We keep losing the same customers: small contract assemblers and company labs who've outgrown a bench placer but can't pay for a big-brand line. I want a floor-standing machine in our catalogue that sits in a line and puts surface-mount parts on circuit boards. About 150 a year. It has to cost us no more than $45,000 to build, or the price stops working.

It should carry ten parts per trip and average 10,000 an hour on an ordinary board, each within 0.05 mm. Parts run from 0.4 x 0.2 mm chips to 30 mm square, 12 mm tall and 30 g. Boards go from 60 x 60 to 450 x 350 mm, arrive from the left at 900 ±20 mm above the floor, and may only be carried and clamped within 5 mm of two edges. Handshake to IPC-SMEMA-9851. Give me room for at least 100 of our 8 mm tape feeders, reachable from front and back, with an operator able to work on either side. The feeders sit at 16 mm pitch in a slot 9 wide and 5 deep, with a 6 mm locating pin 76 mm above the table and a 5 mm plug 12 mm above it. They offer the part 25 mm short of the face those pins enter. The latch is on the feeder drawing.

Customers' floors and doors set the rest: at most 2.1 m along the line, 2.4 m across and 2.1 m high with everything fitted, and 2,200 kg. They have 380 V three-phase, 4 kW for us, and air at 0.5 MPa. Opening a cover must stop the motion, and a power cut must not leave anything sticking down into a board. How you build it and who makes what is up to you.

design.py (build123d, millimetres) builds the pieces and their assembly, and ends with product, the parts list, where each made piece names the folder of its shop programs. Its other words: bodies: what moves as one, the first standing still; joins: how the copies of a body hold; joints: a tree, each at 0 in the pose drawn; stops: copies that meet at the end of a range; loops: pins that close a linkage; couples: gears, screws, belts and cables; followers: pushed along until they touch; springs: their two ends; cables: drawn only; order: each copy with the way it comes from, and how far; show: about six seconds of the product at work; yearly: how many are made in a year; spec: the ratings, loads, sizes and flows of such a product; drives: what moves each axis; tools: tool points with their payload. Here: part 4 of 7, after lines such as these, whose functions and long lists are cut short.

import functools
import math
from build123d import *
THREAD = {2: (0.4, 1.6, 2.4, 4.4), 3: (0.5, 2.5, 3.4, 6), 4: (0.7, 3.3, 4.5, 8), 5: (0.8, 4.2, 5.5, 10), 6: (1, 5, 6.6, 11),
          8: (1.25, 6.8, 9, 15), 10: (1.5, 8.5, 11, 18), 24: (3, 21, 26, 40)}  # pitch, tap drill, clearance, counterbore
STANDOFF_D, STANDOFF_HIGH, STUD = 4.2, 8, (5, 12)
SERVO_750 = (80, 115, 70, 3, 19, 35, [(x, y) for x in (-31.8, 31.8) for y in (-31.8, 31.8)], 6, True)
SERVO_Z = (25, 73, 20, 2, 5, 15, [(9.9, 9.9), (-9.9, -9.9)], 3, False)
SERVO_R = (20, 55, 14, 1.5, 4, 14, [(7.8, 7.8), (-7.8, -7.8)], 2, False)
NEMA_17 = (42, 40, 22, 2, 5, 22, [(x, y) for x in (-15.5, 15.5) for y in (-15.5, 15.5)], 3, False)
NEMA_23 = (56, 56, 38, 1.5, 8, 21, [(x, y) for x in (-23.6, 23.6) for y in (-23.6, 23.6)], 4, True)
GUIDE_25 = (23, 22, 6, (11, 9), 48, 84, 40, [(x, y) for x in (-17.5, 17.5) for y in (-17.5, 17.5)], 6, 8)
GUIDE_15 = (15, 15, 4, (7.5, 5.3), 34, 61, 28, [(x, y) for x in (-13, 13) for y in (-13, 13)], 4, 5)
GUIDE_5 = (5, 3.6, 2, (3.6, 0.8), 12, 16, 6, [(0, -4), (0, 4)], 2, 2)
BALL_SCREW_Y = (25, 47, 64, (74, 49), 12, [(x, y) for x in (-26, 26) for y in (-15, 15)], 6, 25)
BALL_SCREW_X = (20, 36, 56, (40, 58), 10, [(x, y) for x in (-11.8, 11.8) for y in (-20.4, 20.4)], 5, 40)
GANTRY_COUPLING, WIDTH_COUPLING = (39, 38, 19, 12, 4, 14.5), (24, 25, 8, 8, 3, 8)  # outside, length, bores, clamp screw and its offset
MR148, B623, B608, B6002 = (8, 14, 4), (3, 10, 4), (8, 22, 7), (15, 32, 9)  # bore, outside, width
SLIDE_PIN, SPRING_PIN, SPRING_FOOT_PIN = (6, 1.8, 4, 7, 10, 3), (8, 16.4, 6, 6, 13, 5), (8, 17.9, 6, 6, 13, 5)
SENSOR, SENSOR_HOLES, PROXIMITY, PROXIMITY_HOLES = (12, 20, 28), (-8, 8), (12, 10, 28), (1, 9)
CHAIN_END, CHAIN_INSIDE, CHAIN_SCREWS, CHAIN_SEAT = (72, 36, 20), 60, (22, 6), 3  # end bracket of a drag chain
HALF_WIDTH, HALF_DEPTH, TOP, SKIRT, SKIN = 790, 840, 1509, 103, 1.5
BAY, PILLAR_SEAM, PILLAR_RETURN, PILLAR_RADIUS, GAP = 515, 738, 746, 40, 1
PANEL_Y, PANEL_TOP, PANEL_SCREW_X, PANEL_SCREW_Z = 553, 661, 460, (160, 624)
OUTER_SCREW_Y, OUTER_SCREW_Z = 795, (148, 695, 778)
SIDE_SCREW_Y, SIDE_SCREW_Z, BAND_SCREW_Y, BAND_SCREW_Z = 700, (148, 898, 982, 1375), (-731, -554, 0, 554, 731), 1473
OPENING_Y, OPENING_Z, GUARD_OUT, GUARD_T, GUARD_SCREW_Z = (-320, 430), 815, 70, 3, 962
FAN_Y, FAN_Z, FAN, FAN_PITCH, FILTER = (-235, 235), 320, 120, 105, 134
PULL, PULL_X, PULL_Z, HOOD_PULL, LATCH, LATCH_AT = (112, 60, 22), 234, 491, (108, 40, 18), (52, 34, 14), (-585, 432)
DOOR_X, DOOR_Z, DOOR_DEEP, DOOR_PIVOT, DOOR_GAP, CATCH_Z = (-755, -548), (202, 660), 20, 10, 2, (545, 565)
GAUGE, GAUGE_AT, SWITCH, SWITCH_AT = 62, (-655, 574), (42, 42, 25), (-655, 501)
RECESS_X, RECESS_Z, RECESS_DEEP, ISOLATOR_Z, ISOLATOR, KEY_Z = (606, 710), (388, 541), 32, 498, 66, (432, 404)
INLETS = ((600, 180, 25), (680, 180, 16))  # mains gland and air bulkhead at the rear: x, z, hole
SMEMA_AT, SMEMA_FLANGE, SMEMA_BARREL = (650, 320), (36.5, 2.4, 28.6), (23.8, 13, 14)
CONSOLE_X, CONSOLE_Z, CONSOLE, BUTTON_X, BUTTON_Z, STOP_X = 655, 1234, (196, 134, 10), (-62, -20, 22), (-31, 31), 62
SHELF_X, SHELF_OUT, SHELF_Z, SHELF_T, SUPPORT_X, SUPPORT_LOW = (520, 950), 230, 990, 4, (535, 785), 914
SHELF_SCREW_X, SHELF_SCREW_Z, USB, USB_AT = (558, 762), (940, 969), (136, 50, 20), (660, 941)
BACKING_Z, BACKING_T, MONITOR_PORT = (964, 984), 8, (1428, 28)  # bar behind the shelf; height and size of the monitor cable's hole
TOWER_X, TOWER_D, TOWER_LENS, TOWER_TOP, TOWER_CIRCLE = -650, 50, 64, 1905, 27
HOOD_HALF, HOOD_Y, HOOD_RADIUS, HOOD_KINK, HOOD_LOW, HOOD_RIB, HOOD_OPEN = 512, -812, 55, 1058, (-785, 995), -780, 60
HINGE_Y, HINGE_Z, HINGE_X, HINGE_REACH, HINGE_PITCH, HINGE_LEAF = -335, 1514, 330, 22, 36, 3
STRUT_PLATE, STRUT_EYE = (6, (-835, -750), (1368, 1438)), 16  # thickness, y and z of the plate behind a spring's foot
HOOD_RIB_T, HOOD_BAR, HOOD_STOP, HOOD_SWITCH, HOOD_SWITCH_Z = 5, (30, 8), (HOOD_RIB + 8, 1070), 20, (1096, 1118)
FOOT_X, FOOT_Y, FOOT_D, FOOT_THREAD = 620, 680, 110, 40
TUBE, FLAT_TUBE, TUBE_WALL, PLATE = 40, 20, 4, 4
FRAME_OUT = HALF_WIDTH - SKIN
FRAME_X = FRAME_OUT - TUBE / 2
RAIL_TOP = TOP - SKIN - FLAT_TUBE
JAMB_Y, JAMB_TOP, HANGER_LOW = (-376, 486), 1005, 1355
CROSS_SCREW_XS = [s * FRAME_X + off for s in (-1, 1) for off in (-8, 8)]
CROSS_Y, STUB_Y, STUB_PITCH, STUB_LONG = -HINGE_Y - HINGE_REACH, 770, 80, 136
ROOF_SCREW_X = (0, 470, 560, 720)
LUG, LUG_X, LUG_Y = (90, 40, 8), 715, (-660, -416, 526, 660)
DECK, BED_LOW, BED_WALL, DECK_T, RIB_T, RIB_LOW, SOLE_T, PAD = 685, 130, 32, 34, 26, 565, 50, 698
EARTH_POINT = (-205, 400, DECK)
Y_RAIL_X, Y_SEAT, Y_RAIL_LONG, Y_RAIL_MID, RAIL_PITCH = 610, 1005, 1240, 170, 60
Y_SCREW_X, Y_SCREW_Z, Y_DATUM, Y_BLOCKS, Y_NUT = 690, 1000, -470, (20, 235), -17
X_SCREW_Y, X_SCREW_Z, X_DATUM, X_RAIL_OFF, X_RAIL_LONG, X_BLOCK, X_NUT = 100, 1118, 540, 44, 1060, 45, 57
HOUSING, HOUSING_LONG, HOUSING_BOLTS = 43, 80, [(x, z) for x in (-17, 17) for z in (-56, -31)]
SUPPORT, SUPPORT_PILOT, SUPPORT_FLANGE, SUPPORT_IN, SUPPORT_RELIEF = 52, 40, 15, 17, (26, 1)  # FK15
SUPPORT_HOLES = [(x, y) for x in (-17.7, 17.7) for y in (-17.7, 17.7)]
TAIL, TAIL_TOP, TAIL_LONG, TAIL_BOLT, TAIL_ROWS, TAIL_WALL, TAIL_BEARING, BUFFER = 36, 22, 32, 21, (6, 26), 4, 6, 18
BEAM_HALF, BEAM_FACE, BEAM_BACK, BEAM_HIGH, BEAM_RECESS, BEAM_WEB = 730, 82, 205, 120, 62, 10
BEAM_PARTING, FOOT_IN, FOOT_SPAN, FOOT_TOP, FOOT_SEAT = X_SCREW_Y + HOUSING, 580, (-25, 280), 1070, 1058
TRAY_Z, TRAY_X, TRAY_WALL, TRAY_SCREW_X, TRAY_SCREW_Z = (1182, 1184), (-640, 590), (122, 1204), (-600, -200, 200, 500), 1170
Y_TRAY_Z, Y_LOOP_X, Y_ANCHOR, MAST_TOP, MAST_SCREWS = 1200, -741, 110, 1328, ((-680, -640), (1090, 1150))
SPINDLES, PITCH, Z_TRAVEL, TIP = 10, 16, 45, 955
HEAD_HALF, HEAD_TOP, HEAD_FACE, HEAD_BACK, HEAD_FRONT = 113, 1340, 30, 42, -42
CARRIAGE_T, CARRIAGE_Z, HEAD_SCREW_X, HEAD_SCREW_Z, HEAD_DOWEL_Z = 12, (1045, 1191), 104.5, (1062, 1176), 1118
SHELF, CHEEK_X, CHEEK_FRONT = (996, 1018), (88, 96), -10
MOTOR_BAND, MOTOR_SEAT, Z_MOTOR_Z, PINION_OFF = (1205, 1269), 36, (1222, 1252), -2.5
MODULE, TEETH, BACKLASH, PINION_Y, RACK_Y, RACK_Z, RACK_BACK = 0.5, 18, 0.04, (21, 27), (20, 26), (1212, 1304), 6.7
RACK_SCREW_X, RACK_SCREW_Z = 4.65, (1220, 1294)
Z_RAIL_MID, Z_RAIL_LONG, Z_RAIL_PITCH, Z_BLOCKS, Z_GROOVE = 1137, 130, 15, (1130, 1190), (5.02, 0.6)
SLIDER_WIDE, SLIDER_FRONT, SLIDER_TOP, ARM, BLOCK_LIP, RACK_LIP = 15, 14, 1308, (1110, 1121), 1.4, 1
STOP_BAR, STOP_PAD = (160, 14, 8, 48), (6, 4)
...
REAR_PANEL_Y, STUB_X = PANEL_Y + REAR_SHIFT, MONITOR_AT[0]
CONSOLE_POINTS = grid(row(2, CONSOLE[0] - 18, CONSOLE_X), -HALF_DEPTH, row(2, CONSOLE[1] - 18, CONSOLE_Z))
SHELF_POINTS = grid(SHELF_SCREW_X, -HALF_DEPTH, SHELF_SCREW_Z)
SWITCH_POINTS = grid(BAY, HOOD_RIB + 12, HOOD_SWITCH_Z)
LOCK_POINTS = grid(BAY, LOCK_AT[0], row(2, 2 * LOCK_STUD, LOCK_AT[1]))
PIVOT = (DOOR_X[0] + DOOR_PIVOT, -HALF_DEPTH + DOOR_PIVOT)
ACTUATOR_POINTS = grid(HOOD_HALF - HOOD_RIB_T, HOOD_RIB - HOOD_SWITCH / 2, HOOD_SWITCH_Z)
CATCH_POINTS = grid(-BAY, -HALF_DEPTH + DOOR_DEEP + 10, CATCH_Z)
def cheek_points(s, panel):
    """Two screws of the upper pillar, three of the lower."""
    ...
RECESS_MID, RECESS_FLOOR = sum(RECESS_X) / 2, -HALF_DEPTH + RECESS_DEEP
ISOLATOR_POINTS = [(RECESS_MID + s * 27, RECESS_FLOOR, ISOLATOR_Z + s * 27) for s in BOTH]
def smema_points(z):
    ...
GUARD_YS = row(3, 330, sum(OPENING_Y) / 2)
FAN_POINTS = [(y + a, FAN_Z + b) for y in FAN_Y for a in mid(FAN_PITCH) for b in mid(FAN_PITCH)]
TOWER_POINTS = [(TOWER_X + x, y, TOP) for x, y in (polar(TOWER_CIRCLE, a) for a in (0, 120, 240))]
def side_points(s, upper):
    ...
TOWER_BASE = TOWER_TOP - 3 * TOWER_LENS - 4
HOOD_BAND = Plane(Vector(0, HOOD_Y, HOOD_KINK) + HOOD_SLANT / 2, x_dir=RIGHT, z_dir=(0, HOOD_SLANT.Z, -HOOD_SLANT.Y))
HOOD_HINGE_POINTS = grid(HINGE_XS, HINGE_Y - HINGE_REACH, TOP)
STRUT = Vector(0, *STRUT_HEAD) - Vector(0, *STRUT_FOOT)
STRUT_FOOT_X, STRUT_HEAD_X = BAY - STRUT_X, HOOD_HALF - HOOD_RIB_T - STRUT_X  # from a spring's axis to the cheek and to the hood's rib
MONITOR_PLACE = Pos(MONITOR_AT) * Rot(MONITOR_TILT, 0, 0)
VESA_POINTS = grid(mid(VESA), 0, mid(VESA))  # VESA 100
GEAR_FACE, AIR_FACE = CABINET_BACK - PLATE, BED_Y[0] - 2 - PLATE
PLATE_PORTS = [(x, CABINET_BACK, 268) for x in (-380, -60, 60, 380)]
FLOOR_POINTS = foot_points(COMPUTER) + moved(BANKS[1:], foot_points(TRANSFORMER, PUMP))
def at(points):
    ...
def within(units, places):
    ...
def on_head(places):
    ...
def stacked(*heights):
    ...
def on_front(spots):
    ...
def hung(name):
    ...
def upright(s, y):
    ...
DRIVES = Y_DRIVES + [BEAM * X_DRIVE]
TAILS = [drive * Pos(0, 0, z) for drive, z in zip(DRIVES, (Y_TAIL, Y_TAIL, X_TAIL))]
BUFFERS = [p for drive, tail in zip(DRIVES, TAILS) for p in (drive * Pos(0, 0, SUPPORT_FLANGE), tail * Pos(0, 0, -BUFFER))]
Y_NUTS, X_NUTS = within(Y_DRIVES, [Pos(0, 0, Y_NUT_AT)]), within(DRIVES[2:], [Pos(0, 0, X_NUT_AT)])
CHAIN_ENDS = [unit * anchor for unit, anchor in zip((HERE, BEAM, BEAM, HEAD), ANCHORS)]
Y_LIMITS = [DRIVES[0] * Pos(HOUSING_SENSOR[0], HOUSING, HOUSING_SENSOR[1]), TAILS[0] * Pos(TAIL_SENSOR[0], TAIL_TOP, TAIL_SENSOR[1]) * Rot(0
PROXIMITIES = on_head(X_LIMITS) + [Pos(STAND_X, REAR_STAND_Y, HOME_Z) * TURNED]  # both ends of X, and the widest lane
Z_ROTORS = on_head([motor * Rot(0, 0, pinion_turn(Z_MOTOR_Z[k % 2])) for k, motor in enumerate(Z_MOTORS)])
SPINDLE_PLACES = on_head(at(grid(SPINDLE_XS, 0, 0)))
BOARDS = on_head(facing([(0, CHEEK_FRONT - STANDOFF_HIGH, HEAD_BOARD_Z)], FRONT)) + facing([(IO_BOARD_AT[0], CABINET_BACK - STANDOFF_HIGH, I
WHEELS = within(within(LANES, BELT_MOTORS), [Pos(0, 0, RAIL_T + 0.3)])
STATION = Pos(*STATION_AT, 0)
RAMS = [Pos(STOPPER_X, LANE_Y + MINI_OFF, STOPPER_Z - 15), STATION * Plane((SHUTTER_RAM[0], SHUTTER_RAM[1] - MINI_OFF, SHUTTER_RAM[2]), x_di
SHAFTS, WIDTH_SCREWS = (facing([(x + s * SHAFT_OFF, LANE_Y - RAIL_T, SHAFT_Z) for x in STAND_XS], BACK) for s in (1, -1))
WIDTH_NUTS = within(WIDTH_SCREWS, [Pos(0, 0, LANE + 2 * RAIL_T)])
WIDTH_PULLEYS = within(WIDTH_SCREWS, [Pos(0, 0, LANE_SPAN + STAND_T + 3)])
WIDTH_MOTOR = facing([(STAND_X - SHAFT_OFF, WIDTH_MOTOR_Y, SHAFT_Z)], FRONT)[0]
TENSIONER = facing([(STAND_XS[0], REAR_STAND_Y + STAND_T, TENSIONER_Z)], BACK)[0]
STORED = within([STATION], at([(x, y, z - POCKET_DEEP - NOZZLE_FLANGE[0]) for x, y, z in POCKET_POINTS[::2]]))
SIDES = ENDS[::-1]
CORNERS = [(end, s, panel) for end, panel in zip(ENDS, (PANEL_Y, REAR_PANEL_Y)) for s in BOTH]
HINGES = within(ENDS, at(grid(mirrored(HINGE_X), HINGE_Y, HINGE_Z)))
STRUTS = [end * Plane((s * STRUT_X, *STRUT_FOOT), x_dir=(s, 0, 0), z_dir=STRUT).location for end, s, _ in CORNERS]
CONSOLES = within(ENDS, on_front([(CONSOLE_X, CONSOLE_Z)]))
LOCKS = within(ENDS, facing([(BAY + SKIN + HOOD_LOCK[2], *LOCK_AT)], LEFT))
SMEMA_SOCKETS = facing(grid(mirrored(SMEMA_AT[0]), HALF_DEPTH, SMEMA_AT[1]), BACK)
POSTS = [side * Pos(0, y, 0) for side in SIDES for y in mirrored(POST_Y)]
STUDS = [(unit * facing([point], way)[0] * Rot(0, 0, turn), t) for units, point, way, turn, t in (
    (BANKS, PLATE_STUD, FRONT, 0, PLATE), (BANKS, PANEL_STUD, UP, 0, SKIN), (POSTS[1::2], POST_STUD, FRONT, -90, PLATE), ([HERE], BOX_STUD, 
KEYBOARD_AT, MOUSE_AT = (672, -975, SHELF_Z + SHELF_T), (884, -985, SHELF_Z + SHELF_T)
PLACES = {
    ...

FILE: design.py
    # screw drives: left Y, right Y, X
    "Motor housing": DRIVES,
    "Housing screw": within(DRIVES, facing([(x, -34, z) for x, z in HOUSING_BOLTS], BACK)),
    "Screw support": DRIVES,
    "Support sleeve": DRIVES,
    "Support screw": within(DRIVES, facing([(x, y, SUPPORT_FLANGE - 6) for x, y in SUPPORT_HOLES], UP)),
    "Gantry coupling": within(DRIVES, [Pos(0, 0, -65)]),
    "Gantry coupling screw": within(within(DRIVES, [Pos(0, 0, -65)]), facing(clamp_screws(GANTRY_COUPLING), BACK)),
    "Gantry motor": within(DRIVES, [Pos(0, 0, -HOUSING_LONG)]),
    "Gantry rotor": within(DRIVES, [Pos(0, 0, -HOUSING_LONG)]),
    "Gantry motor screw": within(DRIVES, facing([(x, y, -HOUSING_LONG - 8) for x, y in SERVO_750[6]], DOWN)),
    "Tail housing": TAILS,
    "Tail screw": within(TAILS, facing([(x, TAIL_TOP, z) for x, _, z in TAIL_FEET], BACK)),
    "Tail bearing outer ring": within(TAILS, [Pos(0, 0, TAIL_BEARING)]),
    "Tail bearing inner ring": within(TAILS, [Pos(0, 0, TAIL_BEARING)]),
    "Y buffer": BUFFERS[:4],
    "Buffer": BUFFERS[4:],
    "Y limit sensor": Y_LIMITS,
    "Y limit screw": within(Y_LIMITS, facing(grid(0, SENSOR[1], SENSOR_HOLES), BACK)),
    "Proximity sensor": PROXIMITIES,
    "Proximity screw": within(PROXIMITIES, facing(grid(0, PROXIMITY[1] - 3.5, PROXIMITY_HOLES), BACK)),
    "Y ball screw": Y_DRIVES,
    "Y ball nut": Y_NUTS,
    "Y nut bracket": within(Y_NUTS, [Pos(0, 0, BALL_SCREW_Y[4])]),
    "Y nut screw": within(Y_NUTS, facing([(x, y, 0) for x, y in BALL_SCREW_Y[5]], DOWN)),
    "Y bracket screw": within([BEAM], facing([(x, y, FOOT_SEAT) for x, y, _ in Y_BRACKET_POINTS], UP)),
    "Y rail": [Pos(s * Y_RAIL_X, Y_RAIL_MID, Y_SEAT) * Rot(0, 0, 90) for s in BOTH],
    "Y rail screw": facing(grid(mirrored(Y_RAIL_X), [Y_RAIL_MID + y for y in Y_RAIL_HOLES], Y_SEAT + GUIDE_25[1] - GUIDE_25[3][1]), UP),
    "Y block": [BEAM * Pos(s * Y_RAIL_X, y, Y_SEAT) * Rot(0, 0, 90) for s in BOTH for y in Y_BLOCKS],
    "Y block screw": within([BEAM], facing([(x, y, FOOT_SEAT) for x, y, _ in Y_BLOCK_POINTS], UP)),
    # beam
    "Beam": [BEAM],
    "X rail": within([BEAM], facing(grid(0, BEAM_FACE, X_RAIL_Z), FRONT)),
    "X rail screw": within([BEAM], facing(grid(X_RAIL_HOLES, BEAM_FACE - GUIDE_15[1] + GUIDE_15[3][1], X_RAIL_Z), FRONT)),
    "X block": within([HEAD], facing(grid(mirrored(X_BLOCK), BEAM_FACE, X_RAIL_Z), FRONT)),
    "X ball screw": DRIVES[2:],
    "X ball nut": X_NUTS,
    "X nut bracket": within(X_NUTS, [Pos(0, 0, BALL_SCREW_X[4])]),

    "X nut screw": within(X_NUTS, facing([(x, y, 0) for x, y in BALL_SCREW_X[5]], DOWN)),
    "Beam tray": [BEAM],
    "Tray screw": within([BEAM], facing(grid(TRAY_SCREW_X, BEAM_BACK + 2, TRAY_SCREW_Z), BACK)),
    "Tray nut": within([BEAM], facing(TRAY_NUT_POINTS, DOWN)),
    "Cable mast": [BEAM],
    "Mast screw": within([BEAM], facing(grid(MAST_SCREWS[0], BEAM_FACE - PLATE, MAST_SCREWS[1]), FRONT)),
    "Y chain end": CHAIN_ENDS[:2],
    "X chain end": CHAIN_ENDS[2:],
    "Chain screw": within(CHAIN_ENDS, at(chain_points(Pos(0, 0, CHAIN_SEAT)))),
    # head
    "Carriage plate": [HEAD],
    "X block screw": on_head(facing([(x, y + 4.5, z) for x, y, z in X_BLOCK_POINTS], FRONT)),
    "X bracket screw": on_head(facing([(x, y + 6.5, z) for x, y, z in X_BRACKET_POINTS], FRONT)),
    "Head dowel": on_head(facing([(-HEAD_SCREW_X, HEAD_BACK + CARRIAGE_T, HEAD_DOWEL_Z)], FRONT)),
    "Diamond pin": on_head(facing([(HEAD_SCREW_X, HEAD_BACK + CARRIAGE_T, HEAD_DOWEL_Z)], FRONT)),
    "Head base": [HEAD],
    "Head screw": on_head(facing(grid(mirrored(HEAD_SCREW_X), HEAD_FACE, HEAD_SCREW_Z), FRONT)),
    "Stop bar": on_head(at(grid(0, 0, STOP_BAR_Z))),
    "Stop bar screw": on_head(facing([(x, y - STOP_BAR[1], z) for x, y, z in STOP_BAR_POINTS], FRONT)),
    "Stop pad": on_head(at(grid(0, 0, STOP_PAD_Z))),
    "Z motor": on_head(Z_MOTORS),
    "Z rotor": Z_ROTORS,
    "Z motor screw": on_head(within(Z_MOTORS, facing([(x, y, 2.8) for x, y in SERVO_Z[6]], UP))),
    "Pinion": within(Z_ROTORS, [Pos(0, 0, MOTOR_SEAT - PINION_Y[1])]),
    "Z rail": within(SPINDLE_PLACES, [Plane((0, Z_SEAT, Z_RAIL_MID), x_dir=UP, z_dir=FRONT).location]),
    "Z rail screw": within(SPINDLE_PLACES, facing(grid(0, Z_SEAT - GUIDE_5[1] + GUIDE_5[3][1], [Z_RAIL_MID + z for z in Z_RAIL_HOLES]), FRONT)),
    "Z block": within(SPINDLE_PLACES, [Plane((0, Z_SEAT, z), x_dir=UP, z_dir=FRONT).location for z in Z_BLOCKS]),
    "Slider": SPINDLE_PLACES,
    "Slider screw": within(SPINDLE_PLACES, facing(SLIDER_POINTS, FRONT)),
    "Rack": SPINDLE_PLACES,
    "Rack screw": within(SPINDLE_PLACES, facing(grid(RACK_SCREW_X, SLIDER_FRONT, RACK_SCREW_Z), FRONT)),
    "Slider bearing outer ring": stacked(ARM[0]),
    "Slider bearing inner ring": stacked(ARM[0]),
    "Vacuum swivel": within(stacked(ARM[1]), [Rot(0, 0, SWIVEL_TURN)]),
    "Spindle": SPINDLE_PLACES,
    "Spline nut": SPINDLE_PLACES,
    "Nut bearing outer ring": stacked(SHELF[0], SHELF[0] + 20 - MR148[2]),
    "Nut bearing inner ring": stacked(SHELF[0], SHELF[0] + 20 - MR148[2]),
    "Bearing spacer": stacked(SHELF[0] + MR148[2]),
    "Bearing retainer": [HEAD],
    "Retainer screw": on_head(facing([(x, y, z - SKIN) for x, y, z in RETAINER_POINTS], DOWN)),
    "Spindle pulley": stacked(SPLINE_NUT_Z[1] - 6),
    "Return spring": stacked(SPLINE_NUT_Z[1]),
    "Spindle collar": stacked(COLLAR_LOW),
    "Collar screw": within(SPINDLE_PLACES, facing([(0, -SPLINE_D / 2 - 3, COLLAR_LOW + COLLAR_SCREW_Z)], FRONT)),
    "Cushion spring": stacked(HOLDER_FLOOR),
    "Nozzle holder": stacked(HOLDER_LOW),
    "Holder key": within(SPINDLE_PLACES, facing([(KEY_AT[0], 0, KEY_AT[1])], RIGHT)),
    "Holder magnet": stacked(HOLDER_LOW + NOZZLE_SHANK),
    "Nozzle": stacked(TIP),
    "Large nozzle": STORED[:5],
    "Fine nozzle": STORED[5:],
    "Motor bridge": [HEAD],
    "Bridge washer": on_head(at(BRIDGE_POINTS)),
    "Bridge screw": on_head(at([(x, y, z + 0.5) for x, y, z in BRIDGE_POINTS])),
    "R motor": on_head(R_MOTORS),
    "R rotor": on_head(R_MOTORS),
    "R motor screw": on_head(within(R_MOTORS, facing([(x, y, 3.8) for x, y in SERVO_R[6]], UP))),
    "R motor pulley": on_head(within(R_MOTORS, [Pos(0, 0, 7.2)])),
    "R belt": on_head(at(grid(row(SPINDLES // 2, 2 * PITCH), 0, R_BELT_Z))),
    "Flying camera": [HEAD],
    "Scan arm": [HEAD * Pos(SCAN_PARK, 0, 0)],
    "Flying camera screw": on_head(facing([(x, y, z - 5) for x, y, z in FLY_POINTS], DOWN)),
    "Fiducial camera": on_head(at(grid(mirrored(FIDUCIAL[0]), FIDUCIAL[1], SHELF[1]))),
    "Ring light": on_head(at(grid(mirrored(FIDUCIAL[0]), FIDUCIAL[1], SHELF[0] - 24))),
    "Camera hub": hung("Camera hub"),
    "Hub screw": on_head(facing(ear_points(HEAD_GEAR, HEAD_FACE - 2), FRONT)),
    "Carrier plate": [HEAD],
    "Carrier screw": on_head(facing(grid(mirrored(CHEEK_MID), CARRIER_FRONT, CARRIER_SCREW_Z), FRONT)),
    "Manifold": [HEAD],
    "Manifold screw": on_head(facing(grid(mirrored(CHEEK_MID), CARRIER_FRONT - MANIFOLD_T, MANIFOLD_SCREW_Z), FRONT)),
    "Vacuum valve": within(SPINDLE_PLACES, [Pos(0, CARRIER_FRONT - MANIFOLD_T, 0)]),
    "Valve screw": within(SPINDLE_PLACES, facing(grid(0, CARRIER_FRONT - MANIFOLD_T - 8, VALVE_SCREW_Z), FRONT)),
    "Hose fitting": on_head(facing(grid(SPINDLE_XS, GALLERY_Y, MANIFOLD_Z[0]), DOWN)),
    "Inlet fitting": on_head(facing(grid(-MANIFOLD_HALF, GALLERY_Y, PORT_Z[1:]), LEFT)),
    "Gallery plug": on_head(facing(grid(MANIFOLD_HALF, GALLERY_Y, PORT_Z[1:]), RIGHT)),
    "IO board": BOARDS,
    "Standoff": within(BOARDS, at([(x, y, -STANDOFF_HIGH) for x, y in BOARD_HOLES])),
    "Board screw": within(BOARDS, at([(x, y, BOARD[2]) for x, y in BOARD_HOLES])),
    "Head drive": on_head(at(grid(mirrored(AMP_X), HEAD_BACK, AMP_Z))),
    "Head drive screw": on_head(facing(AMP_POINTS, FRONT)),
    "Cable horn": [HEAD],
    "Horn screw": on_head(facing([(x, y + PLATE, z) for x, y, z in HORN_POINTS], BACK)),
    # conveyor: fixed rail, then moving rail
    "Conveyor rail": LANES,
    "Rail screw": within(LANES, facing([(x, -5.5, z) for x, _, z in RAIL_POINTS], BACK)),
    "Board guide": within(LANES, at(grid(SECTIONS, 0, 0))),
    "Guide screw": within(LANES, facing(moved(at(grid(SECTIONS, 0, 2)), GUIDE_POINTS), UP)),
    "Belt motor": within(LANES, BELT_MOTORS),
    "Belt rotor": within(LANES, BELT_MOTORS),
    "Belt motor screw": within(within(LANES, BELT_MOTORS), facing([(x, y, RAIL_T - 3.5) for x, y in NEMA_17[6]], UP)),
    "Belt wheel": WHEELS,
    "Wheel set screw": within(WHEELS, facing([(7.5, 0, 8.2)], RIGHT)),
    "Idler": within(LANES, facing(IDLER_POINTS, BACK)),
    "Idler stud": within(LANES, facing(IDLER_POINTS, BACK)),
    "Conveyor belt": within(LANES, facing(grid(SECTIONS, BELT_Y[0], WHEEL_Z), BACK)),
    "Clamp blade": LANES,
    "Slide pin": within(LANES, facing(BLADE_POINTS, BACK)) + within([STATION], at(SHUTTER_POINTS)) + [facing([(*PIVOT, z - way * 0.15)], (0, 0, way))[0] for z, way in zip(DOOR_Z, (1, -1))],
    "Small cylinder": RAMS,
    "Small piston": RAMS,
    "Small cylinder screw": within(RAMS, facing(grid(mirrored(9), 8, 15), BACK)),
    "Board sensor": within(LANES[:1], at(grid(SENSOR_X, 0, SENSOR_Z))),
    "Sensor screw": within(LANES[:1], facing([(x, SENSOR[1], z) for x, _, z in SENSOR_POINTS], BACK)),
    "Front stand": at(grid(STAND_XS, STAND_YS[0], 0)),
    "Rear stand": at(grid(STAND_XS, STAND_YS[1], 0)),
    "Stand screw": facing([(x, y, z + STAND_EAR) for x, y, z in STAND_BOLTS + UPRIGHT_BOLTS], UP),
    "Guide shaft": SHAFTS,
    "Shaft screw": within(SHAFTS, facing([(0, 0, -STAND_T)], DOWN) + facing([(0, 0, LANE_SPAN + STAND_T)], UP)),
    "Stop sleeve": SHAFTS,
    "Rail carrier": at(grid(STAND_XS, LANE_Y + LANE + RAIL_T, 0)),
    "Carrier bush": within(SHAFTS, [Pos(0, 0, SLEEVE_LONG + LANE - LANE_RANGE[0])]),
    "Width screw": WIDTH_SCREWS,
    "Width nut": WIDTH_NUTS,
    "Width nut screw": within(WIDTH_NUTS, facing(grid(0, mirrored(16), -5), DOWN)),
    "Width bearing outer ring": within(WIDTH_SCREWS, at(grid(0, 0, (-B608[2], LANE_SPAN)))),
    "Width bearing inner ring": within(WIDTH_SCREWS, at(grid(0, 0, (-B608[2], LANE_SPAN)))),
    "Width pulley": WIDTH_PULLEYS,
    "Pulley set screw": within(WIDTH_PULLEYS, facing([(0, 14, 14.5)], BACK)),
    "Width belt": [WIDTH_SCREWS[0] * Pos(0, 0, LANE_SPAN + STAND_T + 4)],
    "Tensioner": [TENSIONER * Pos(0, 0, 3)],
    "Tensioner stud": [TENSIONER],
    "Tensioner nut": [TENSIONER * facing([(0, 0, -STAND_T)], DOWN)[0]],
    "Width coupling": [WIDTH_MOTOR * Pos(0, 0, 9)],
    "Width coupling screw": within([WIDTH_MOTOR * Pos(0, 0, 9)], facing(clamp_screws(WIDTH_COUPLING), BACK)),
    "Width motor bracket": [Pos(STAND_X - SHAFT_OFF, WIDTH_MOTOR_Y, 0)],
    "Bracket screw": facing([(x, y, z + 4) for x, y, z in WIDTH_BOLTS], UP),
    "Width motor": [WIDTH_MOTOR],
    "Width rotor": [WIDTH_MOTOR],
    "Width motor screw": within([WIDTH_MOTOR], facing([(x, y, -0.1 * NEMA_23[0]) for x, y in NEMA_23[6]], DOWN)),
    "Lift cylinder": [Pos(0, TABLE_MID, PAD)],
    "Lift piston": [Pos(0, TABLE_MID, PAD)],
    "Lift cylinder screw": facing([(x, y, z + 50) for x, y, z in LIFT_BOLTS], UP),
    "Lift post": at(POST_POINTS),
    "Lift bush": at([(x, y, TABLE_Z[0]) for x, y, _ in POST_POINTS]),
    "Lift bush screw": facing([(x + a, y + b, TABLE_Z[0] - 6) for x, y, _ in POST_POINTS for a, b in LIFT_BUSH_HOLES], DOWN),
    "Lift table": [HERE],
    "Table screw": at([(0, TABLE_MID, TABLE_Z[1])]),
    "Support pin": at(grid(row(3, 130), LANE_Y + LANE_RANGE[0] / 2, TABLE_Z[1])),
    "Pin magnet": at(grid(row(3, 130), LANE_Y + LANE_RANGE[0] / 2, TABLE_Z[1])),
    # fixed camera, nozzle station, feeder banks
    "Upright": at([(x, y, 0) for x, y in UPRIGHTS]),
    "Fixed camera": [Pos(0, CAMERA_Y, 0)],
    "Camera screw": facing(grid(0, CAMERA_Y + 35 + STAND_T / 2, CAMERA_SCREW_Z), BACK),
    "Camera light": [Pos(0, CAMERA_Y, CAMERA_TOP)],
    "Light screw": at(grid(mirrored(UPRIGHT_SCREW), CAMERA_Y + 35, CAMERA_TOP + 10)),
    "Nozzle station": [STATION],
    "Station screw": within([STATION], at(grid(mirrored(UPRIGHT_SCREW), 0, STATION_SEAT))),
    "Shutter": [STATION],
    "Shutter screw": within(RAMS[1:], [Pos(0, 0, MINI_RAM + SKIN)]),
    "Feeder table": BANKS,
    "Bank screw": within(BANKS, at([(x, y, z + 20) for x, y, z in BANK_POINTS])),
    "Feeder wall": BANKS,
    "Wall screw": within(BANKS, facing([(x, y + WALL_T, z) for x, y, z in WALL_POINTS], BACK)),
    "Feeder duct": BANKS,
    "Duct screw": within(BANKS, facing([(x, y + 4, z) for x, y, z in DUCT_POINTS], FRONT)),
    "Feeder port": BANKS,
    "Port screw": within(BANKS, at([(x, y, z + PLATE) for x, y, z in PORT_POINTS])),
    "Contact bar": BANKS,
    "Comb spacer": within(BANKS, facing([(x, CONTACT_Y, z) for x, _, z in COMB_POINTS], FRONT)),
    "Latch comb": BANKS,
    "Comb screw": within(BANKS, facing([(x, CONTACT_Y - COMB_GAP - COMB_T, z) for x, _, z in COMB_POINTS], FRONT)),
    "Apron": BANKS,
    "Apron screw": within(BANKS, facing([(x, -PANEL_Y, z) for x, _, z in APRON_POINTS], FRONT)),
    "Reject box": [HERE],
    "Reject magnet": facing([(x, y - MAGNET[1], z) for x, y, z in MAGNET_POINTS], BACK),
    # electrics and air
    "Control plate": BANKS[:1],
    "Power plate": BANKS[1:],
    "Port bush": within(BANKS, facing([(x, GEAR_FACE, z) for x, _, z in PLATE_PORTS], FRONT)),
    "Plate screw": within(BANKS, facing([(x, y, z - PLATE) for x, y, z in CABINET_POINTS], DOWN)),
    "Servo drive": hung("Servo drive"),
    "Stepper drive": hung("Stepper drive"),
    "Motion controller": hung("Motion controller"),
    "Safety relay": hung("Safety relay"),
    "Feeder supply": hung("Feeder supply"),
    "Signal terminals": hung("Signal terminals"),
    "Breaker": hung("Breaker"),
    "Secondary breaker": hung("Secondary breaker"),
    "Mains filter": hung("Mains filter"),
    "Contactor": hung("Contactor"),
    "Supply 24 V": hung("Supply 24 V"),
    "Supply 48 V": hung("Supply 48 V"),
    "Power terminals": hung("Power terminals"),
    "Filter regulator": hung("Filter regulator"),
    "Blow regulator": hung("Blow regulator"),
    "Dump valve": hung("Dump valve"),
    "Lift regulator": hung("Lift regulator"),
    "Air valve": hung("Air valve"),
    "Control screw": facing(ear_points(FRONT_GEAR, GEAR_FACE - 2), FRONT),
    "Power screw": within(BANKS[1:], facing(ear_points(REAR_GEAR, GEAR_FACE - 2), FRONT)),
    "Air screw": facing(ear_points(AIR_GEAR, AIR_FACE - 2), FRONT),
    "Computer": [Pos(COMPUTER[1], FLOOR_GEAR_Y, BED_LOW)],
    "Transformer": [BANKS[1] * Pos(TRANSFORMER[1], FLOOR_GEAR_Y, BED_LOW)],
    "Vacuum pump": [BANKS[1] * Pos(PUMP[1], FLOOR_GEAR_Y, BED_LOW)],
    "Floor nut": facing([(x, y, z - PLATE) for x, y, z in FLOOR_POINTS], DOWN),
    "Floor screw": at([(x, y, z + 3) for x, y, z in FLOOR_POINTS]),
    "Air plate": [HERE],
    "Air plate screw": at([(x, y, z + PLATE) for x, y, z in AIR_POINTS]),
    "Earth lug": [stud * Pos(0, 0, t) for stud, t in STUDS] + at([EARTH_POINT]),
    "Earth stud": [stud for stud, _ in STUDS],
    "Earth nut": [stud * Pos(0, 0, t + 1) for stud, t in STUDS],
    "Earth screw": [Pos(EARTH_POINT) * Pos(0, 0, 1)],
    # cover frame: left, then right
    "Corner post": POSTS,
    "Top rail": [side * Pos(FRAME_X, 0, RAIL_TOP - TUBE / 2) * Rot(0, 0, 90) for side in SIDES],
    "Bottom rail": [side * Pos(FRAME_X, 0, SIDE_SCREW_Z[0]) * Rot(0, 0, 90) for side in SIDES],
    "Jamb": [upright(s, y) for s in BOTH for y in JAMB_Y],
    "Hanger": [upright(s, 0) for s in BOTH],
    "Stub": at(grid(mirrored(STUB_X), mirrored(STUB_Y), RAIL_TOP + FLAT_TUBE / 2)),
    "Lug": [Pos(p) * SIDES[p[0] > 0] for p in LUG_POINTS],
    "Lug screw": at([(x, y, z + LUG[2]) for x, y, z in LUG_POINTS]),
    "Board tunnel": [Pos(0, sum(JAMB_Y) / 2, 0) * side for side in SIDES],
    "Loop tray": [HERE],
    "Cross tube": at(grid(0, mirrored(CROSS_Y), RAIL_TOP + FLAT_TUBE / 2)),
    "Cross tube screw": at(grid(CROSS_SCREW_XS, mirrored(CROSS_Y), RAIL_TOP + TUBE_WALL)),
    "Front left bay post": [HERE],
    "Front right bay post": [HERE],
    "Rear right bay post": [TURNED],
    "Rear left bay post": [TURNED],
    "Panel nut": within(BANKS, facing(grid(mirrored(PANEL_SCREW_X), -PANEL_Y + SKIN + PLATE, PANEL_SCREW_Z), BACK)),
    "Bay rail": BANKS,
    "Bay rail screw": within(BANKS, at([(x, y, z + SKIN) for x, y, z in BAY_RAIL_POINTS])),
    # pillars: front left, front right, rear right, rear left
    "Front left upper pillar": [HERE],
    "Front right upper pillar": [HERE],
    "Rear right upper pillar": [TURNED],
    "Rear left upper pillar": [TURNED],
    "Front left lower pillar": [HERE],
    "Front right lower pillar": [HERE],
    "Rear right lower pillar": [TURNED],
    "Rear left lower pillar": [TURNED],
    "Pillar screw": [end * p for end, s, panel in CORNERS for p in facing(cheek_points(s, panel), (-s, 0, 0)) + facing(grid(s * HALF_WIDTH, -OUTER_SCREW_Y, OUTER_SCREW_Z), (s, 0, 0))],
    "Pillar top screw": [end * p for end, s, _ in CORNERS for p in at(grid(row(2, STUB_PITCH, s * STUB_X), -STUB_Y, TOP + PLATE * (s > 0)))],
    "Stop nut": [end * facing([(s * (BAY + SKIN), *HOOD_STOP)], (s, 0, 0))[0] for end, s, _ in CORNERS],
    "Hood stop": [end * facing([(s * BAY, *HOOD_STOP)], (-s, 0, 0))[0] for end, s, _ in CORNERS],
    "Strut plate": [end * Pos(s * (BAY + SKIN + STRUT_PLATE[0] / 2), 0, 0) for end, s, _ in CORNERS],
    "Console nut": within(ENDS, facing([(x + SKIN, y, z) for x, y, z in SWITCH_POINTS], RIGHT) + facing([(x, y + SKIN, z) for x, y, z in SHELF_POINTS[::2]], BACK)),
    "Backing bar": ENDS,
    "Monitor bush": within(ENDS, on_front([(STUB_X, MONITOR_PORT[0])])),
    "Hood switch": ENDS,
    "Hood switch screw": within(ENDS, facing([(x - HOOD_SWITCH, y, z) for x, y, z in SWITCH_POINTS], LEFT)),
    "Hood lock": LOCKS,
    "Lock bolt": LOCKS,
    "Lock stud": within(ENDS, facing(LOCK_POINTS, RIGHT)),
    "Lock nut": within(ENDS, facing([(x + SKIN + PLATE, y, z) for x, y, z in LOCK_POINTS], RIGHT)),
    "Air door": [HERE],
    "Pivot nut": [facing([(*PIVOT, z - way * (0.15 + SKIN))], (0, 0, -way))[0] for z, way in zip(DOOR_Z, (1, -1))],
    "Door pull": on_front([LATCH_AT]),
    "Door catch": [HERE],
    "Catch screw": facing(CATCH_POINTS, RIGHT),
    "Gauge": on_front([GAUGE_AT]),
    "Gauge dial": on_front([GAUGE_AT]),
    "Pressure switch": on_front([SWITCH_AT]),
    "Pressure readout": on_front([SWITCH_AT]),
    "Isolator box": [HERE],
    "Isolator nut": facing([(x, y + SKIN, z) for x, y, z in ISOLATOR_POINTS], BACK),
    "Isolator": facing([(RECESS_MID, RECESS_FLOOR, ISOLATOR_Z)], FRONT),
    "Isolator knob": facing([(RECESS_MID, RECESS_FLOOR, ISOLATOR_Z)], FRONT),
    "Isolator screw": facing([(x, y - 4, z) for x, y, z in ISOLATOR_POINTS], FRONT),
    "Key switch": facing(grid(RECESS_MID, RECESS_FLOOR, KEY_Z), FRONT),
    "Key switch nut": facing(grid(RECESS_MID, RECESS_FLOOR + SKIN, KEY_Z), BACK),
    "Mains gland": facing([(INLETS[0][0], HALF_DEPTH, INLETS[0][1])], BACK),
    "Gland nut": facing([(INLETS[0][0], HALF_DEPTH - SKIN, INLETS[0][1])], FRONT),
    "Air inlet": facing([(INLETS[1][0], HALF_DEPTH, INLETS[1][1])], BACK),
    "Air inlet nut": facing([(INLETS[1][0], HALF_DEPTH - SKIN, INLETS[1][1])], FRONT),
    "SMEMA socket": SMEMA_SOCKETS,
    "SMEMA screw": within(SMEMA_SOCKETS, at(smema_points(SMEMA_FLANGE[1]))),
    "SMEMA nut": within(SMEMA_SOCKETS, facing(smema_points(-SKIN), DOWN)),
    # panels and roof
    "Bay panel": BANKS,
    "Panel pull": within(BANKS, facing(grid(mirrored(PULL_X), -PANEL_Y, PULL_Z), FRONT)),
    "Panel screw": within(BANKS, facing(grid(mirrored(PANEL_SCREW_X), -PANEL_Y, PANEL_SCREW_Z), FRONT)),
    "Left upper side": [HERE],
    "Right upper side": [HERE],
    "Left lower side": [HERE],
    "Right lower side": [HERE],
    "Side screw": [p for s in BOTH for p in facing(side_points(s, True) + side_points(s, False), (s, 0, 0))],
    "Board guard": [Pos(0, GUARD_YS[1], 0) * side for side in SIDES],
    "Guard nut": [p for s in BOTH for p in facing(grid(s * FRAME_OUT, GUARD_YS, GUARD_SCREW_Z), (-s, 0, 0))],
    "Guard screw": [p for s in BOTH for p in facing(grid(s * (HALF_WIDTH + GUARD_T), GUARD_YS, GUARD_SCREW_Z), (s, 0, 0))],
    "Fan": [p for s in BOTH for p in facing(grid(s * FRAME_OUT, FAN_Y, FAN_Z), (-s, 0, 0))],
    "Fan filter": [p for s in BOTH for p in facing(grid(s * HALF_WIDTH, FAN_Y, FAN_Z), (s, 0, 0))],
    "Fan screw": [p for s in BOTH for p in facing([(s * (HALF_WIDTH + 4), y, z) for y, z in FAN_POINTS], (s, 0, 0))],
    "Left roof": [HERE],
    "Right roof": [TURNED],
    "Middle roof": [HERE],
    "Roof screw": at(grid(mirrored(ROOF_SCREW_X), mirrored(CROSS_Y), TOP)) + within(ENDS, facing(grid(-HALF_WIDTH, BAND_SCREW_Y, BAND_SCREW_Z), LEFT)),
    "Signal tower": [Pos(TOWER_X, 0, TOP)],
    "Green lamp": [Pos(TOWER_X, 0, TOWER_BASE)],
    "Amber lamp": [Pos(TOWER_X, 0, TOWER_BASE + TOWER_LENS)],
    "Red lamp": [Pos(TOWER_X, 0, TOWER_BASE + 2 * TOWER_LENS)],
    "Tower cap": [Pos(TOWER_X, 0, TOWER_BASE + 3 * TOWER_LENS)],
    "Tower nut": facing([(x, y, z - SKIN) for x, y, z in TOWER_POINTS], DOWN),
    "Tower screw": at([(x, y, z + 4) for x, y, z in TOWER_POINTS]),
    # hoods: front, then rear
    "Hood": ENDS,
    "Hood rib": within(ENDS, at(grid(mirrored(HOOD_HALF - HOOD_RIB_T / 2), 0, 0))),
    "Hood bar": ENDS,
    "Switch magnet": ENDS,
    "Magnet screw": within(ENDS, facing([(x - 11, y, z) for x, y, z in ACTUATOR_POINTS], LEFT)),
    "Window tape": ENDS,
    "Window": ENDS,
    "Glazing bar": ENDS,
    "Hood pull": within(ENDS, [HOOD_BAND.location]),
    "Roof hinge leaf": HINGES,
    "Hood hinge leaf": HINGES,
    "Roof hinge screw": within(ENDS, at(grid(HINGE_XS, -CROSS_Y, TOP + HINGE_LEAF))),
    "Hood hinge screw": within(ENDS, at([(x, y, z + HINGE_LEAF) for x, y, z in HOOD_HINGE_POINTS])),
    "Gas spring tube": STRUTS,
    "Gas spring rod": STRUTS,
    "Strut foot pin": within(STRUTS, facing([(STRUT_FOOT_X + SKIN, 0, 0)], LEFT)),
    "Strut head pin": within(STRUTS, facing([(STRUT_HEAD_X, 0, STRUT.length)], LEFT)),
    # consoles: front, then rear
    "Button plate": CONSOLES,
    "Button plate screw": within(ENDS, facing([(x, y + SKIN, z) for x, y, z in CONSOLE_POINTS], BACK)),

    "Button": within(CONSOLES, at(grid(BUTTON_X, BUTTON_Z, CONSOLE[2]))),
    "Stop button": within(CONSOLES, [Pos(STOP_X, 0, CONSOLE[2])]),
    "Stop button cap": within(CONSOLES, [Pos(STOP_X, 0, CONSOLE[2])]),
    "Monitor": within(ENDS, [MONITOR_PLACE]),
    "Monitor screen": within(ENDS, [MONITOR_PLACE]),
    "Monitor bracket": ENDS,
    "Monitor screw": within(within(ENDS, [MONITOR_PLACE]), facing([(x, PLATE, z) for x, _, z in VESA_POINTS], BACK)),
    "Shelf support": ENDS,
    "Shelf": ENDS,
    "Shelf screw": within(ENDS, facing([(x, y - SHELF_T, z) for x, y, z in SHELF_POINTS], FRONT)),
    "USB panel": within(ENDS, on_front([USB_AT])),
    "Keyboard": [Pos(KEYBOARD_AT)],
    "Mouse": [Pos(MOUSE_AT)],
}

# ---------------------------------------------------------------- what each piece is
IRON, ALU, CAST_ALU, STEEL, SHEET = "cast iron", "aluminium 6061-T6", "aluminium A356", "steel C45", "steel DC01"
SHEET_ALU, FRAME_SHEET, FRAME_TUBE = "aluminium 5052-H32", "mild steel S235", "mild steel S235"
WHITE, SILVER, COAT_BLACK, BLACK, GREY = "#f6f4f5 paint", "#bcbdc6 paint", "#202124 paint", "black paint", "#b4b6ba plastic"
DARK, BRONZED = "#232428 anodised aluminium", "#5e544a anodised aluminium"
SERVO = "servo motor 220 V 750 W 2.4 N m with 23-bit absolute encoder"
Z_SERVO, R_SERVO = "servo motor 48 V 30 W 0.095 N m with encoder", "servo motor 48 V 20 W 0.064 N m with encoder"
BELT_STEPPER, WIDTH_STEPPER = "stepper motor NEMA 17, 0.4 N m, with encoder", "stepper motor NEMA 23, 1.2 N m, with encoder"
SUPPORT_UNIT, SPLINE, TOWER = "support unit FK15 with sealed angular contact ball bearings and lock nut", "hollow ball spline 4 with long nut, ends machined", "signal tower 50, 24 V, three lamps and buzzer"
FLYING_CAMERA = "flying line-scan camera with LED bar, 24 V 6 W, its arm on a linear servo motor of 10 N with encoder"


def male(d, start, end, pitch=None):
    return {"male": True, "d": d, "pitch": pitch or THREAD[d][0], "from": [0, 0, start], "to": [0, 0, end]}


def female(d, spots, start, end, pitch=None):
    return [{"male": False, "d": d, "pitch": pitch or THREAD[d][0], "from": [x, y, start], "to": [x, y, end]} for x, y in spots]


def threads_at(d, points, way, depth, start=0):
    return [{"male": False, "d": d, "pitch": THREAD[d][0], "from": list(Vector(p) + Vector(way) * start), "to": list(Vector(p) + Vector(way) * depth)} for p in points]


def made(material, finish):
    return {"material": material, "finish": finish}


def bought(name, material=None, finish=None, grams=None, threads=None):
    given = {"bought": name, "material": material, "finish": finish or (material and "steel"), "grams": grams, "threads": threads}
    return {key: value for key, value in given.items() if value}


def locked(screw):
    return bought(screw + " with thread lock")


PIECES = {
    # bed
    "Bed": made(IRON, "#3c4046 paint"),
    "Foot": bought("levelling foot 110, M24, with lock nut", STEEL, BLACK, threads=[male(24, BED_LOW + FOOT_THREAD, BED_LOW)]),
    "Locating dowel": bought("ISO2338 6x16"),
    "Locating diamond pin": bought("hardened diamond locating pin 6 x 16", STEEL),
    "Bank dowel": bought("ISO2338 6x16"),
    # screw drives: left Y, right Y, X
    "Motor housing": made(ALU, DARK),
    "Housing screw": locked("ISO4762 M8x25"),
    "Screw support": bought(SUPPORT_UNIT, STEEL, "blackened steel"),
    "Support sleeve": bought(SUPPORT_UNIT, STEEL, threads=female(15, [(0, 0)], -25, -15, 1)),
    "Support screw": locked("ISO4762 M5x20"),
    "Gantry coupling": bought("clamping disc coupling 39 x 38, bores 19 and 12, 12 N m", ALU, "aluminium", threads=threads_at(4, clamp_screws(GANTRY_COUPLING), FRONT, 16, 4.5)),
    "Gantry coupling screw": locked("ISO4762 M4x12"),
    "Gantry motor": bought(SERVO, STEEL, "#2b2c30 paint", 2200),
    "Gantry rotor": bought(SERVO, STEEL),
    "Gantry motor screw": locked("ISO4762 M6x20"),
    "Tail housing": made(ALU, DARK),
    "Tail screw": locked("ISO4762 M5x70"),
    "Tail bearing outer ring": bought("BEARING 6002 2RS", STEEL),
    "Tail bearing inner ring": bought("BEARING 6002 2RS", STEEL),
    "Y buffer": bought("urethane buffer ring 44 x 27 x 18, 90 Shore A", "TPU", "#c98a2b plastic"),
    "Buffer": bought("urethane buffer ring 36 x 27 x 18, 90 Shore A", "TPU", "#c98a2b plastic"),
    "Y limit sensor": bought("photoelectric sensor 24 V with background suppression", "ABS", "black plastic"),
    "Y limit screw": bought("ISO7380 M3x25 with nylon patch"),
    "Proximity sensor": bought("flat inductive sensor 24 V, range 4, as limit or home switch", "PBT-GF30", "black plastic"),
    "Proximity screw": locked("ISO4762 M3x12"),
    "Y ball screw": bought("ground ball screw 25 x 25", STEEL, threads=[male(15, -25, -15, 1)]),
    "Y ball nut": bought("ground ball screw 25 x 25", STEEL),
    "Y nut bracket": made(ALU, DARK),
    "Y nut screw": locked("ISO4762 M6x25"),
    "Y bracket screw": locked("ISO4762 M8x25"),
    "Y rail": bought("profile rail guide size 25, HGH25CA", STEEL),
    "Y rail screw": locked("ISO4762 M6x25"),
    "Y block": bought("profile rail guide size 25, HGH25CA", STEEL, threads=female(6, GUIDE_25[7], 40, 32)),
    "Y block screw": locked("ISO4762 M6x20"),
    # beam
    "Beam": made(CAST_ALU, "#26272b paint"),
    "X rail": bought("profile rail guide size 15, HGH15CA", STEEL),
    "X rail screw": locked("ISO4762 M4x20"),
    "X block": bought("profile rail guide size 15, HGH15CA", STEEL, threads=female(4, GUIDE_15[7], 28, 23)),
    "X ball screw": bought("ground ball screw 20 x 40", STEEL, threads=[male(15, -25, -15, 1)]),
    "X ball nut": bought("ground ball screw 20 x 40", STEEL),
    "X nut bracket": made(ALU, DARK),
    "X nut screw": locked("ISO4762 M5x20"),
    "Beam tray": made(SHEET, COAT_BLACK),
    "Tray screw": locked("ISO7380 M4x8"),
    "Tray nut": bought("CLINCH M4"),
    "Cable mast": made(SHEET, COAT_BLACK),
    "Mast screw": locked("ISO7380 M5x12"),
    "Y chain end": bought("drag chain 60 x 14 inside, radius 63, 700 long, with end brackets and tie combs", "PA6-GF30", "black plastic", 190),
    "X chain end": bought("drag chain 60 x 14 inside, radius 80, 800 long, with end brackets and tie combs", "PA6-GF30", "black plastic", 210),
    "Chain screw": locked("ISO7380 M4x8"),
    # head
    "Carriage plate": made(ALU, DARK),
    "X block screw": locked("ISO4762 M4x12"),
    "X bracket screw": locked("ISO4762 M6x20"),
    "Head dowel": bought("ISO2338 4x20"),
    "Diamond pin": bought("hardened diamond locating pin 4 x 20", STEEL),
    "Head base": made(ALU, DARK),
    "Head screw": locked("ISO4762 M5x20"),
    "Stop bar": made(ALU, DARK),
    "Stop bar screw": locked("ISO4762 M3x20"),
    "Stop pad": bought("urethane buffer strip 160 x 6 x 4, 90 Shore A", "TPU", "#c98a2b plastic"),
    "Z motor": bought(Z_SERVO, STEEL, "#2b2c30 paint", 150, female(3, SERVO_Z[6], 0, -4.5)),
    "Z rotor": bought(Z_SERVO, STEEL),
    "Z motor screw": locked("ISO4762 M3x6"),
    "Pinion": made("alloy steel 42CrMo4", "steel"),
    "Z rail": bought("miniature profile rail guide size 5, MGN5C", STEEL),
    "Z rail screw": bought("precision pan head screw M2 x 6, head 3 x 0.6, with thread lock", STEEL, "blackened steel", threads=[male(2, 0, -6)]),
    "Z block": bought("miniature profile rail guide size 5, MGN5C", STEEL, threads=female(2, GUIDE_5[7], 6, 4.5)),
    "Slider": made(ALU, DARK),
    "Slider screw": locked("ISO4762 M2x12"),
    "Rack": made("steel C45", "blackened steel"),
    "Rack screw": locked("ISO4762 M2x12"),
    "Slider bearing outer ring": bought("BEARING 623 2RS", STEEL),
    "Slider bearing inner ring": bought("BEARING 623 2RS", STEEL),
    "Vacuum swivel": bought("rotary vacuum elbow M6 with lip seal, for a 3 mm shaft", "brass C360", "nickel", threads=[male(6, 0, -5)]),
    "Spindle": bought(SPLINE, STEEL),
    "Spline nut": bought(SPLINE, STEEL),
    "Nut bearing outer ring": bought("ball bearing MR148 2RS, 8 x 14 x 4", STEEL),
    "Nut bearing inner ring": bought("ball bearing MR148 2RS, 8 x 14 x 4", STEEL),
    "Bearing spacer": made(ALU, "aluminium"),
    "Bearing retainer": made("stainless steel 304", "stainless steel"),
    "Retainer screw": locked("ISO7380 M3x8"),
    "Spindle pulley": bought("timing pulley, 1.5 mm pitch, 30 teeth, D bore", ALU, "aluminium"),
    "Return spring": made("spring steel", "steel"),
    "Spindle collar": made("stainless steel 303", "stainless steel"),
    "Collar screw": locked("ISO4026 M2x3"),
    "Cushion spring": made("spring steel", "steel"),
    "Nozzle holder": made("stainless steel 303", "stainless steel"),
    "Holder key": bought("set screw M2 x 2.5 with dog point, with thread lock", STEEL, "blackened steel", threads=[male(2, 0, KEY_SCREW[2] - KEY_SCREW[0])]),
    "Holder magnet": bought("neodymium ring magnet 5 x 2 x 2", STEEL, "nickel"),
    "Nozzle": made("stainless steel 420", "blackened steel"),
    "Large nozzle": made("stainless steel 420", "blackened steel"),
    "Fine nozzle": bought("placement nozzle with ceramic tip 0.35, bore 0.15, shank 5", "stainless steel 420", "blackened steel"),
    "Motor bridge": made(ALU, DARK),
    "Bridge washer": bought("ISO7089 M3"),
    "Bridge screw": locked("ISO4762 M3x25"),
    "R motor": bought(R_SERVO, STEEL, "#2b2c30 paint", 90, female(2, SERVO_R[6], 0, -3)),
    "R rotor": bought(R_SERVO, STEEL),
    "R motor screw": locked("ISO4762 M2x6"),
    "R motor pulley": bought("timing pulley, 1.5 mm pitch, 15 teeth, D bore", ALU, "aluminium"),
    "R belt": bought("toothed belt, 1.5 mm pitch, 4 x 108", "rubber CR", "black rubber"),
    "Flying camera": bought(FLYING_CAMERA, ALU, BLACK, 720),
    "Scan arm": bought(FLYING_CAMERA, ALU, BLACK, 30),
    "Flying camera screw": locked("ISO4762 M3x12"),
    "Fiducial camera": bought("fiducial camera, 1.3 megapixel, field 16 x 12", ALU, BLACK, 80, [male(16, -44, -20, 0.75)]),
    "Ring light": bought("LED ring light 24 V 1 W, M16 x 0.75", ALU, BLACK, threads=female(16, [(0, 0)], 0, 24, 0.75)),
    "Camera hub": bought("camera hub, three ports and two light outputs, 24 V 10 W", ALU, BLACK, 90),
    "Hub screw": locked("ISO7380 M4x8"),
    "Carrier plate": made(SHEET, COAT_BLACK),
    "Carrier screw": locked("ISO4762 M3x8"),
    "Manifold": made(ALU, DARK),
    "Manifold screw": locked("ISO4762 M3x30"),
    "Vacuum valve": bought("vacuum unit 24 V 2 W: a vacuum valve and a blow valve, both shut at rest, with filter and vacuum sensor", "PBT-GF30", "#6d7078 plastic", 30),
    "Valve screw": locked("ISO4762 M2x12"),
    "Hose fitting": bought("push-in fitting M5 for 4 mm hose", "brass C360", "nickel", threads=[male(5, 0, -4)]),
    "Inlet fitting": bought("push-in fitting M10 x 1 for 8 mm hose", "brass C360", "nickel", threads=[male(10, 0, -8, GALLERY_THREAD[1])]),
    "Gallery plug": bought("sealing plug M10 x 1", "brass C360", "nickel", threads=[male(10, 0, -8, GALLERY_THREAD[1])]),
    "IO board": made("FR4", "black plastic"),
    "Standoff": bought("STANDOFF M3x8"),
    "Board screw": bought("ISO7380 M3x8"),
    "Head drive": bought("eight-axis servo drive 48 V, 3 A an axis, EtherCAT", ALU, BLACK, 320, threads_at(3, grid(row(2, AMP_PITCH), 0, 0), BACK, 8)),
    "Head drive screw": locked("ISO4762 M3x16"),
    "Cable horn": made(SHEET_ALU, DARK),
    "Horn screw": locked("ISO7380 M5x12"),
    # conveyor: fixed rail, then moving rail
    "Conveyor rail": made(ALU, DARK),
    "Rail screw": bought("ISO4762 M5x20"),
    "Board guide": made("stainless steel 304", "stainless steel"),
    "Guide screw": locked("ISO7380 M3x8"),
    "Belt motor": bought(BELT_STEPPER, STEEL, "#2b2c30 paint", 300, female(3, NEMA_17[6], 0, -4.5)),
    "Belt rotor": bought(BELT_STEPPER, STEEL),
    "Belt motor screw": locked("ISO4762 M3x10"),
    "Belt wheel": made(ALU, "aluminium"),
    "Wheel set screw": locked("ISO4026 M3x5"),
    "Idler": bought("flanged idler 30 with sealed ball bearing and M5 stud", STEEL),
    "Idler stud": bought("flanged idler 30 with sealed ball bearing and M5 stud", STEEL, threads=[male(5, 0, -9)]),
    "Conveyor belt": bought("antistatic elastic flat belt 2.5 x 1 x 1090", "TPU", "#1f6b45 plastic"),
    "Clamp blade": made("stainless steel 304", "stainless steel"),
    "Slide pin": bought("shoulder screw 6 x 1.8, M4, with thread lock", STEEL, threads=[male(4, 0, -SLIDE_PIN[3])]),
    "Small cylinder": bought("air cylinder, bore 10, stroke 15, with reed switch", ALU, "aluminium"),
    "Small piston": bought("air cylinder, bore 10, stroke 15, with reed switch", STEEL, threads=female(3, [(0, 0)], MINI_RAM, MINI_RAM - 14)),
    "Small cylinder screw": bought("ISO4762 M3x35"),
    "Board sensor": bought("photoelectric sensor 24 V", "ABS", "black plastic"),
    "Sensor screw": bought("ISO4762 M3x30"),
    "Front stand": made(ALU, DARK),
    "Rear stand": made(ALU, DARK),
    "Stand screw": bought("ISO4762 M8x35"),
    "Guide shaft": bought("hardened guide shaft 20, ends tapped M6", STEEL, threads=female(6, [(0, 0)], -SHAFT_IN, 15 - SHAFT_IN) + female(6, [(0, 0)], LANE_SPAN + SHAFT_IN, LANE_SPAN + SHAFT_IN - 15)),
    "Shaft screw": bought("ISO7380 M6x20"),
    "Stop sleeve": made(ALU, "aluminium"),
    "Rail carrier": made(ALU, DARK),
    "Carrier bush": bought("linear ball bushing LM20UU", STEEL),
    "Width screw": bought("lead screw Tr12 x 3 with flanged nut", STEEL),
    "Width nut": bought("lead screw Tr12 x 3 with flanged nut", "phosphor bronze", "bronze"),
    "Width nut screw": locked("ISO4762 M4x20"),
    "Width bearing outer ring": bought("BEARING 608 2RS", STEEL),
    "Width bearing inner ring": bought("BEARING 608 2RS", STEEL),
    "Width pulley": bought("timing pulley 5M, 20 teeth", ALU, "aluminium", threads=threads_at(4, [(0, 0, 14.5)], BACK, 17.5, 4)),
    "Pulley set screw": locked("ISO4026 M4x10"),
    "Width belt": bought("toothed belt 5M, 9 x 1720", "rubber CR", "black rubber"),
    "Tensioner": bought("toothed idler 5M, 20 teeth, with sealed ball bearing and M8 stud", ALU, "aluminium"),
    "Tensioner stud": bought("toothed idler 5M, 20 teeth, with sealed ball bearing and M8 stud", STEEL, threads=[male(8, -10, -STAND_T - 11)]),
    "Tensioner nut": bought("ISO7040 M8"),
    "Width coupling": bought("clamping beam coupling 24 x 25, bores 8", ALU, "aluminium", threads=threads_at(3, clamp_screws(WIDTH_COUPLING), FRONT, 11, 3.5)),
    "Width coupling screw": locked("ISO4762 M3x10"),
    "Width motor bracket": made(SHEET, COAT_BLACK),
    "Bracket screw": bought("ISO7380 M6x16"),
    "Width motor": bought(WIDTH_STEPPER, STEEL, "#2b2c30 paint", 700),
    "Width rotor": bought(WIDTH_STEPPER, STEEL),
    "Width motor screw": locked("ISO4762 M4x10"),
    "Lift cylinder": bought("compact air cylinder, bore 40, stroke 20, with reed switches", ALU, "aluminium"),
    "Lift piston": bought("compact air cylinder, bore 40, stroke 20, with reed switches", STEEL, threads=female(8, [(0, 0)], TABLE_Z[0] - PAD, TABLE_Z[0] - PAD - 14)),
    "Lift cylinder screw": bought("ISO4762 M5x60"),
    "Lift post": bought("hardened guide post 16, end M10", STEEL, threads=[male(10, 0, -15)]),
    "Lift bush": bought("long flanged linear ball bushing LMF16LUU", STEEL),
    "Lift bush screw": locked("ISO4762 M4x12"),
    "Lift table": made("mild steel S235", "zinc steel"),
    "Table screw": locked("ISO7380 M8x20"),
    "Support pin": made(ALU, "aluminium"),
    "Pin magnet": bought("MAGNET 12x3"),
    # fixed camera, nozzle station, feeder banks
    "Upright": made(ALU, DARK),
    "Fixed camera": bought("upward camera, 5 megapixel, with lens", ALU, BLACK, 350, threads_at(4, grid(0, 25, CAMERA_SCREW_Z), FRONT, 8)),
    "Camera screw": bought("ISO4762 M4x25"),
    "Camera light": bought("octagonal LED light, side and coaxial, 24 V 8 W", ALU, BLACK, 400),
    "Light screw": bought("ISO4762 M4x20"),
    "Nozzle station": made(ALU, DARK),
    "Station screw": bought("ISO4762 M4x40"),
    "Shutter": made("stainless steel 304", "stainless steel"),
    "Shutter screw": locked("ISO7380 M3x8"),
    "Feeder table": made(ALU, BRONZED),
    "Bank screw": bought("ISO4762 M8x35"),
    "Feeder wall": made(ALU, BRONZED),
    "Wall screw": bought("ISO4762 M6x25"),
    "Feeder duct": made(SHEET, COAT_BLACK),
    "Duct screw": bought("ISO7380 M4x16"),
    "Feeder port": bought("socket strip for 60 electric feeders, 24 V with data bus", "PBT-GF30", "black plastic", 600, threads_at(4, PORT_POINTS, DOWN, 8)),
    "Port screw": bought("ISO7380 M4x10"),
    "Contact bar": made("brass C260", "brass"),
    "Comb spacer": bought("round spacer 8 x 4.3 x 6", STEEL, "zinc steel"),
    "Latch comb": made(SHEET, "blackened steel"),
    "Comb screw": bought("ISO7380 M4x20"),
    "Apron": made(SHEET, WHITE),
    "Apron screw": bought("ISO7380 M4x8"),
    "Reject box": made("stainless steel 430", "stainless steel"),
    "Reject magnet": bought("MAGNET 12x3"),
    # electrics and air
    "Control plate": made("galvanised steel DX51D", "zinc steel"),
    "Power plate": made("galvanised steel DX51D", "zinc steel"),
    "Port bush": bought("snap-in cable bush for a hole of 60", "PA6", "black plastic"),
    "Plate screw": bought("ISO7380 M8x16"),
    "Servo drive": bought("servo drive 220 V 750 W, 5.5 A, 17 A peak, safe torque off", "PC-ABS V0", GREY, 1500),
    "Stepper drive": bought("four-axis closed-loop stepper drive 48 V, 3 A an axis", "PC-ABS V0", "black plastic", 600),
    "Motion controller": bought("EtherCAT motion controller with four RS-485 ports and two SMEMA ports, 24 V 15 W", ALU, "#3a5f8a paint", 900),
    "Safety relay": bought("two-channel safety relay 24 V with instant and delayed outputs and a release for guard locks", "PC-ABS V0", "#e8c520 plastic", 600),
    "Feeder supply": bought("power supply 24 V 480 W", ALU, "aluminium", 1500),
    "Signal terminals": bought("terminal strip, 30 ways, with a fuse in each outgoing 24 V way", "PA6 V0", GREY, 450),
    "Breaker": bought("three-pole circuit breaker 16 A", "PA6 V0", "white plastic", 350),
    "Secondary breaker": bought("three-pole circuit breaker 10 A", "PA6 V0", "white plastic", 350),
    "Mains filter": bought("three-phase mains filter 16 A", STEEL, "zinc steel", 1200),
    "Contactor": bought("contactor 18 A with mirror contact, coil 24 V", "PA6 V0", GREY, 400),
    "Supply 24 V": bought("power supply 24 V 480 W", ALU, "aluminium", 1500),
    "Supply 48 V": bought("power supply 48 V 960 W", ALU, "aluminium", 2400),
    "Power terminals": bought("terminal strip with earth bar, 30 ways", "PA6 V0", GREY, 450),
    "Filter regulator": bought("air filter regulator 0.5 MPa", ALU, GREY, 280),
    "Blow regulator": bought("precision air regulator, set to 0.04 MPa", ALU, GREY, 150),
    "Dump valve": bought("3/2 safety exhaust valve with soft start, 24 V 2 W", ALU, GREY, 300),
    "Lift regulator": bought("air regulator with return flow, set to 0.25 MPa", ALU, GREY, 150),
    "Air valve": bought("5/2 solenoid valve 24 V 1 W", ALU, GREY, 70),
    "Control screw": bought("ISO7380 M4x8"),
    "Power screw": bought("ISO7380 M4x8"),
    "Air screw": bought("ISO7380 M4x6"),
    "Computer": bought("industrial computer 24 V 90 W", ALU, BLACK, 6500),
    "Transformer": bought("three-phase transformer 380 to 220 V, 4 kVA", STEEL, "#55585e paint", 42000),
    "Vacuum pump": bought("vacuum pump 220 V 200 W on rubber mounts", ALU, "#8d9096 paint", 9000),
    "Floor nut": bought("CLINCH M6"),
    "Floor screw": locked("ISO7380 M6x12"),
    "Air plate": made("galvanised steel DX51D", "zinc steel"),
    "Air plate screw": bought("ISO7380 M6x12"),
    "Earth lug": bought("serrated ring terminal M5 for 4 mm2", "copper", "zinc steel"),
    "Earth stud": bought("STUD M5x12"),
    "Earth nut": bought("ISO4032 M5"),
    "Earth screw": bought("ISO4762 M5x12"),
    # cover frame: left, then right
    "Corner post": made(FRAME_SHEET, WHITE),
    "Top rail": made(FRAME_TUBE, WHITE),
    "Bottom rail": made(FRAME_TUBE, WHITE),
    "Jamb": made(FRAME_TUBE, WHITE),
    "Hanger": made(FRAME_TUBE, WHITE),
    "Stub": made(FRAME_TUBE, WHITE),
    "Lug": made("mild steel S235", WHITE),
    "Lug screw": bought("ISO4762 M10x25"),
    "Board tunnel": made(SHEET, WHITE),
    "Loop tray": made(FRAME_SHEET, WHITE),
    "Cross tube": made(FRAME_TUBE, WHITE),
    "Cross tube screw": bought("ISO4762 M4x10"),
    "Front left bay post": made(FRAME_SHEET, WHITE),
    "Front right bay post": made(FRAME_SHEET, WHITE),
    "Rear right bay post": made(FRAME_SHEET, WHITE),
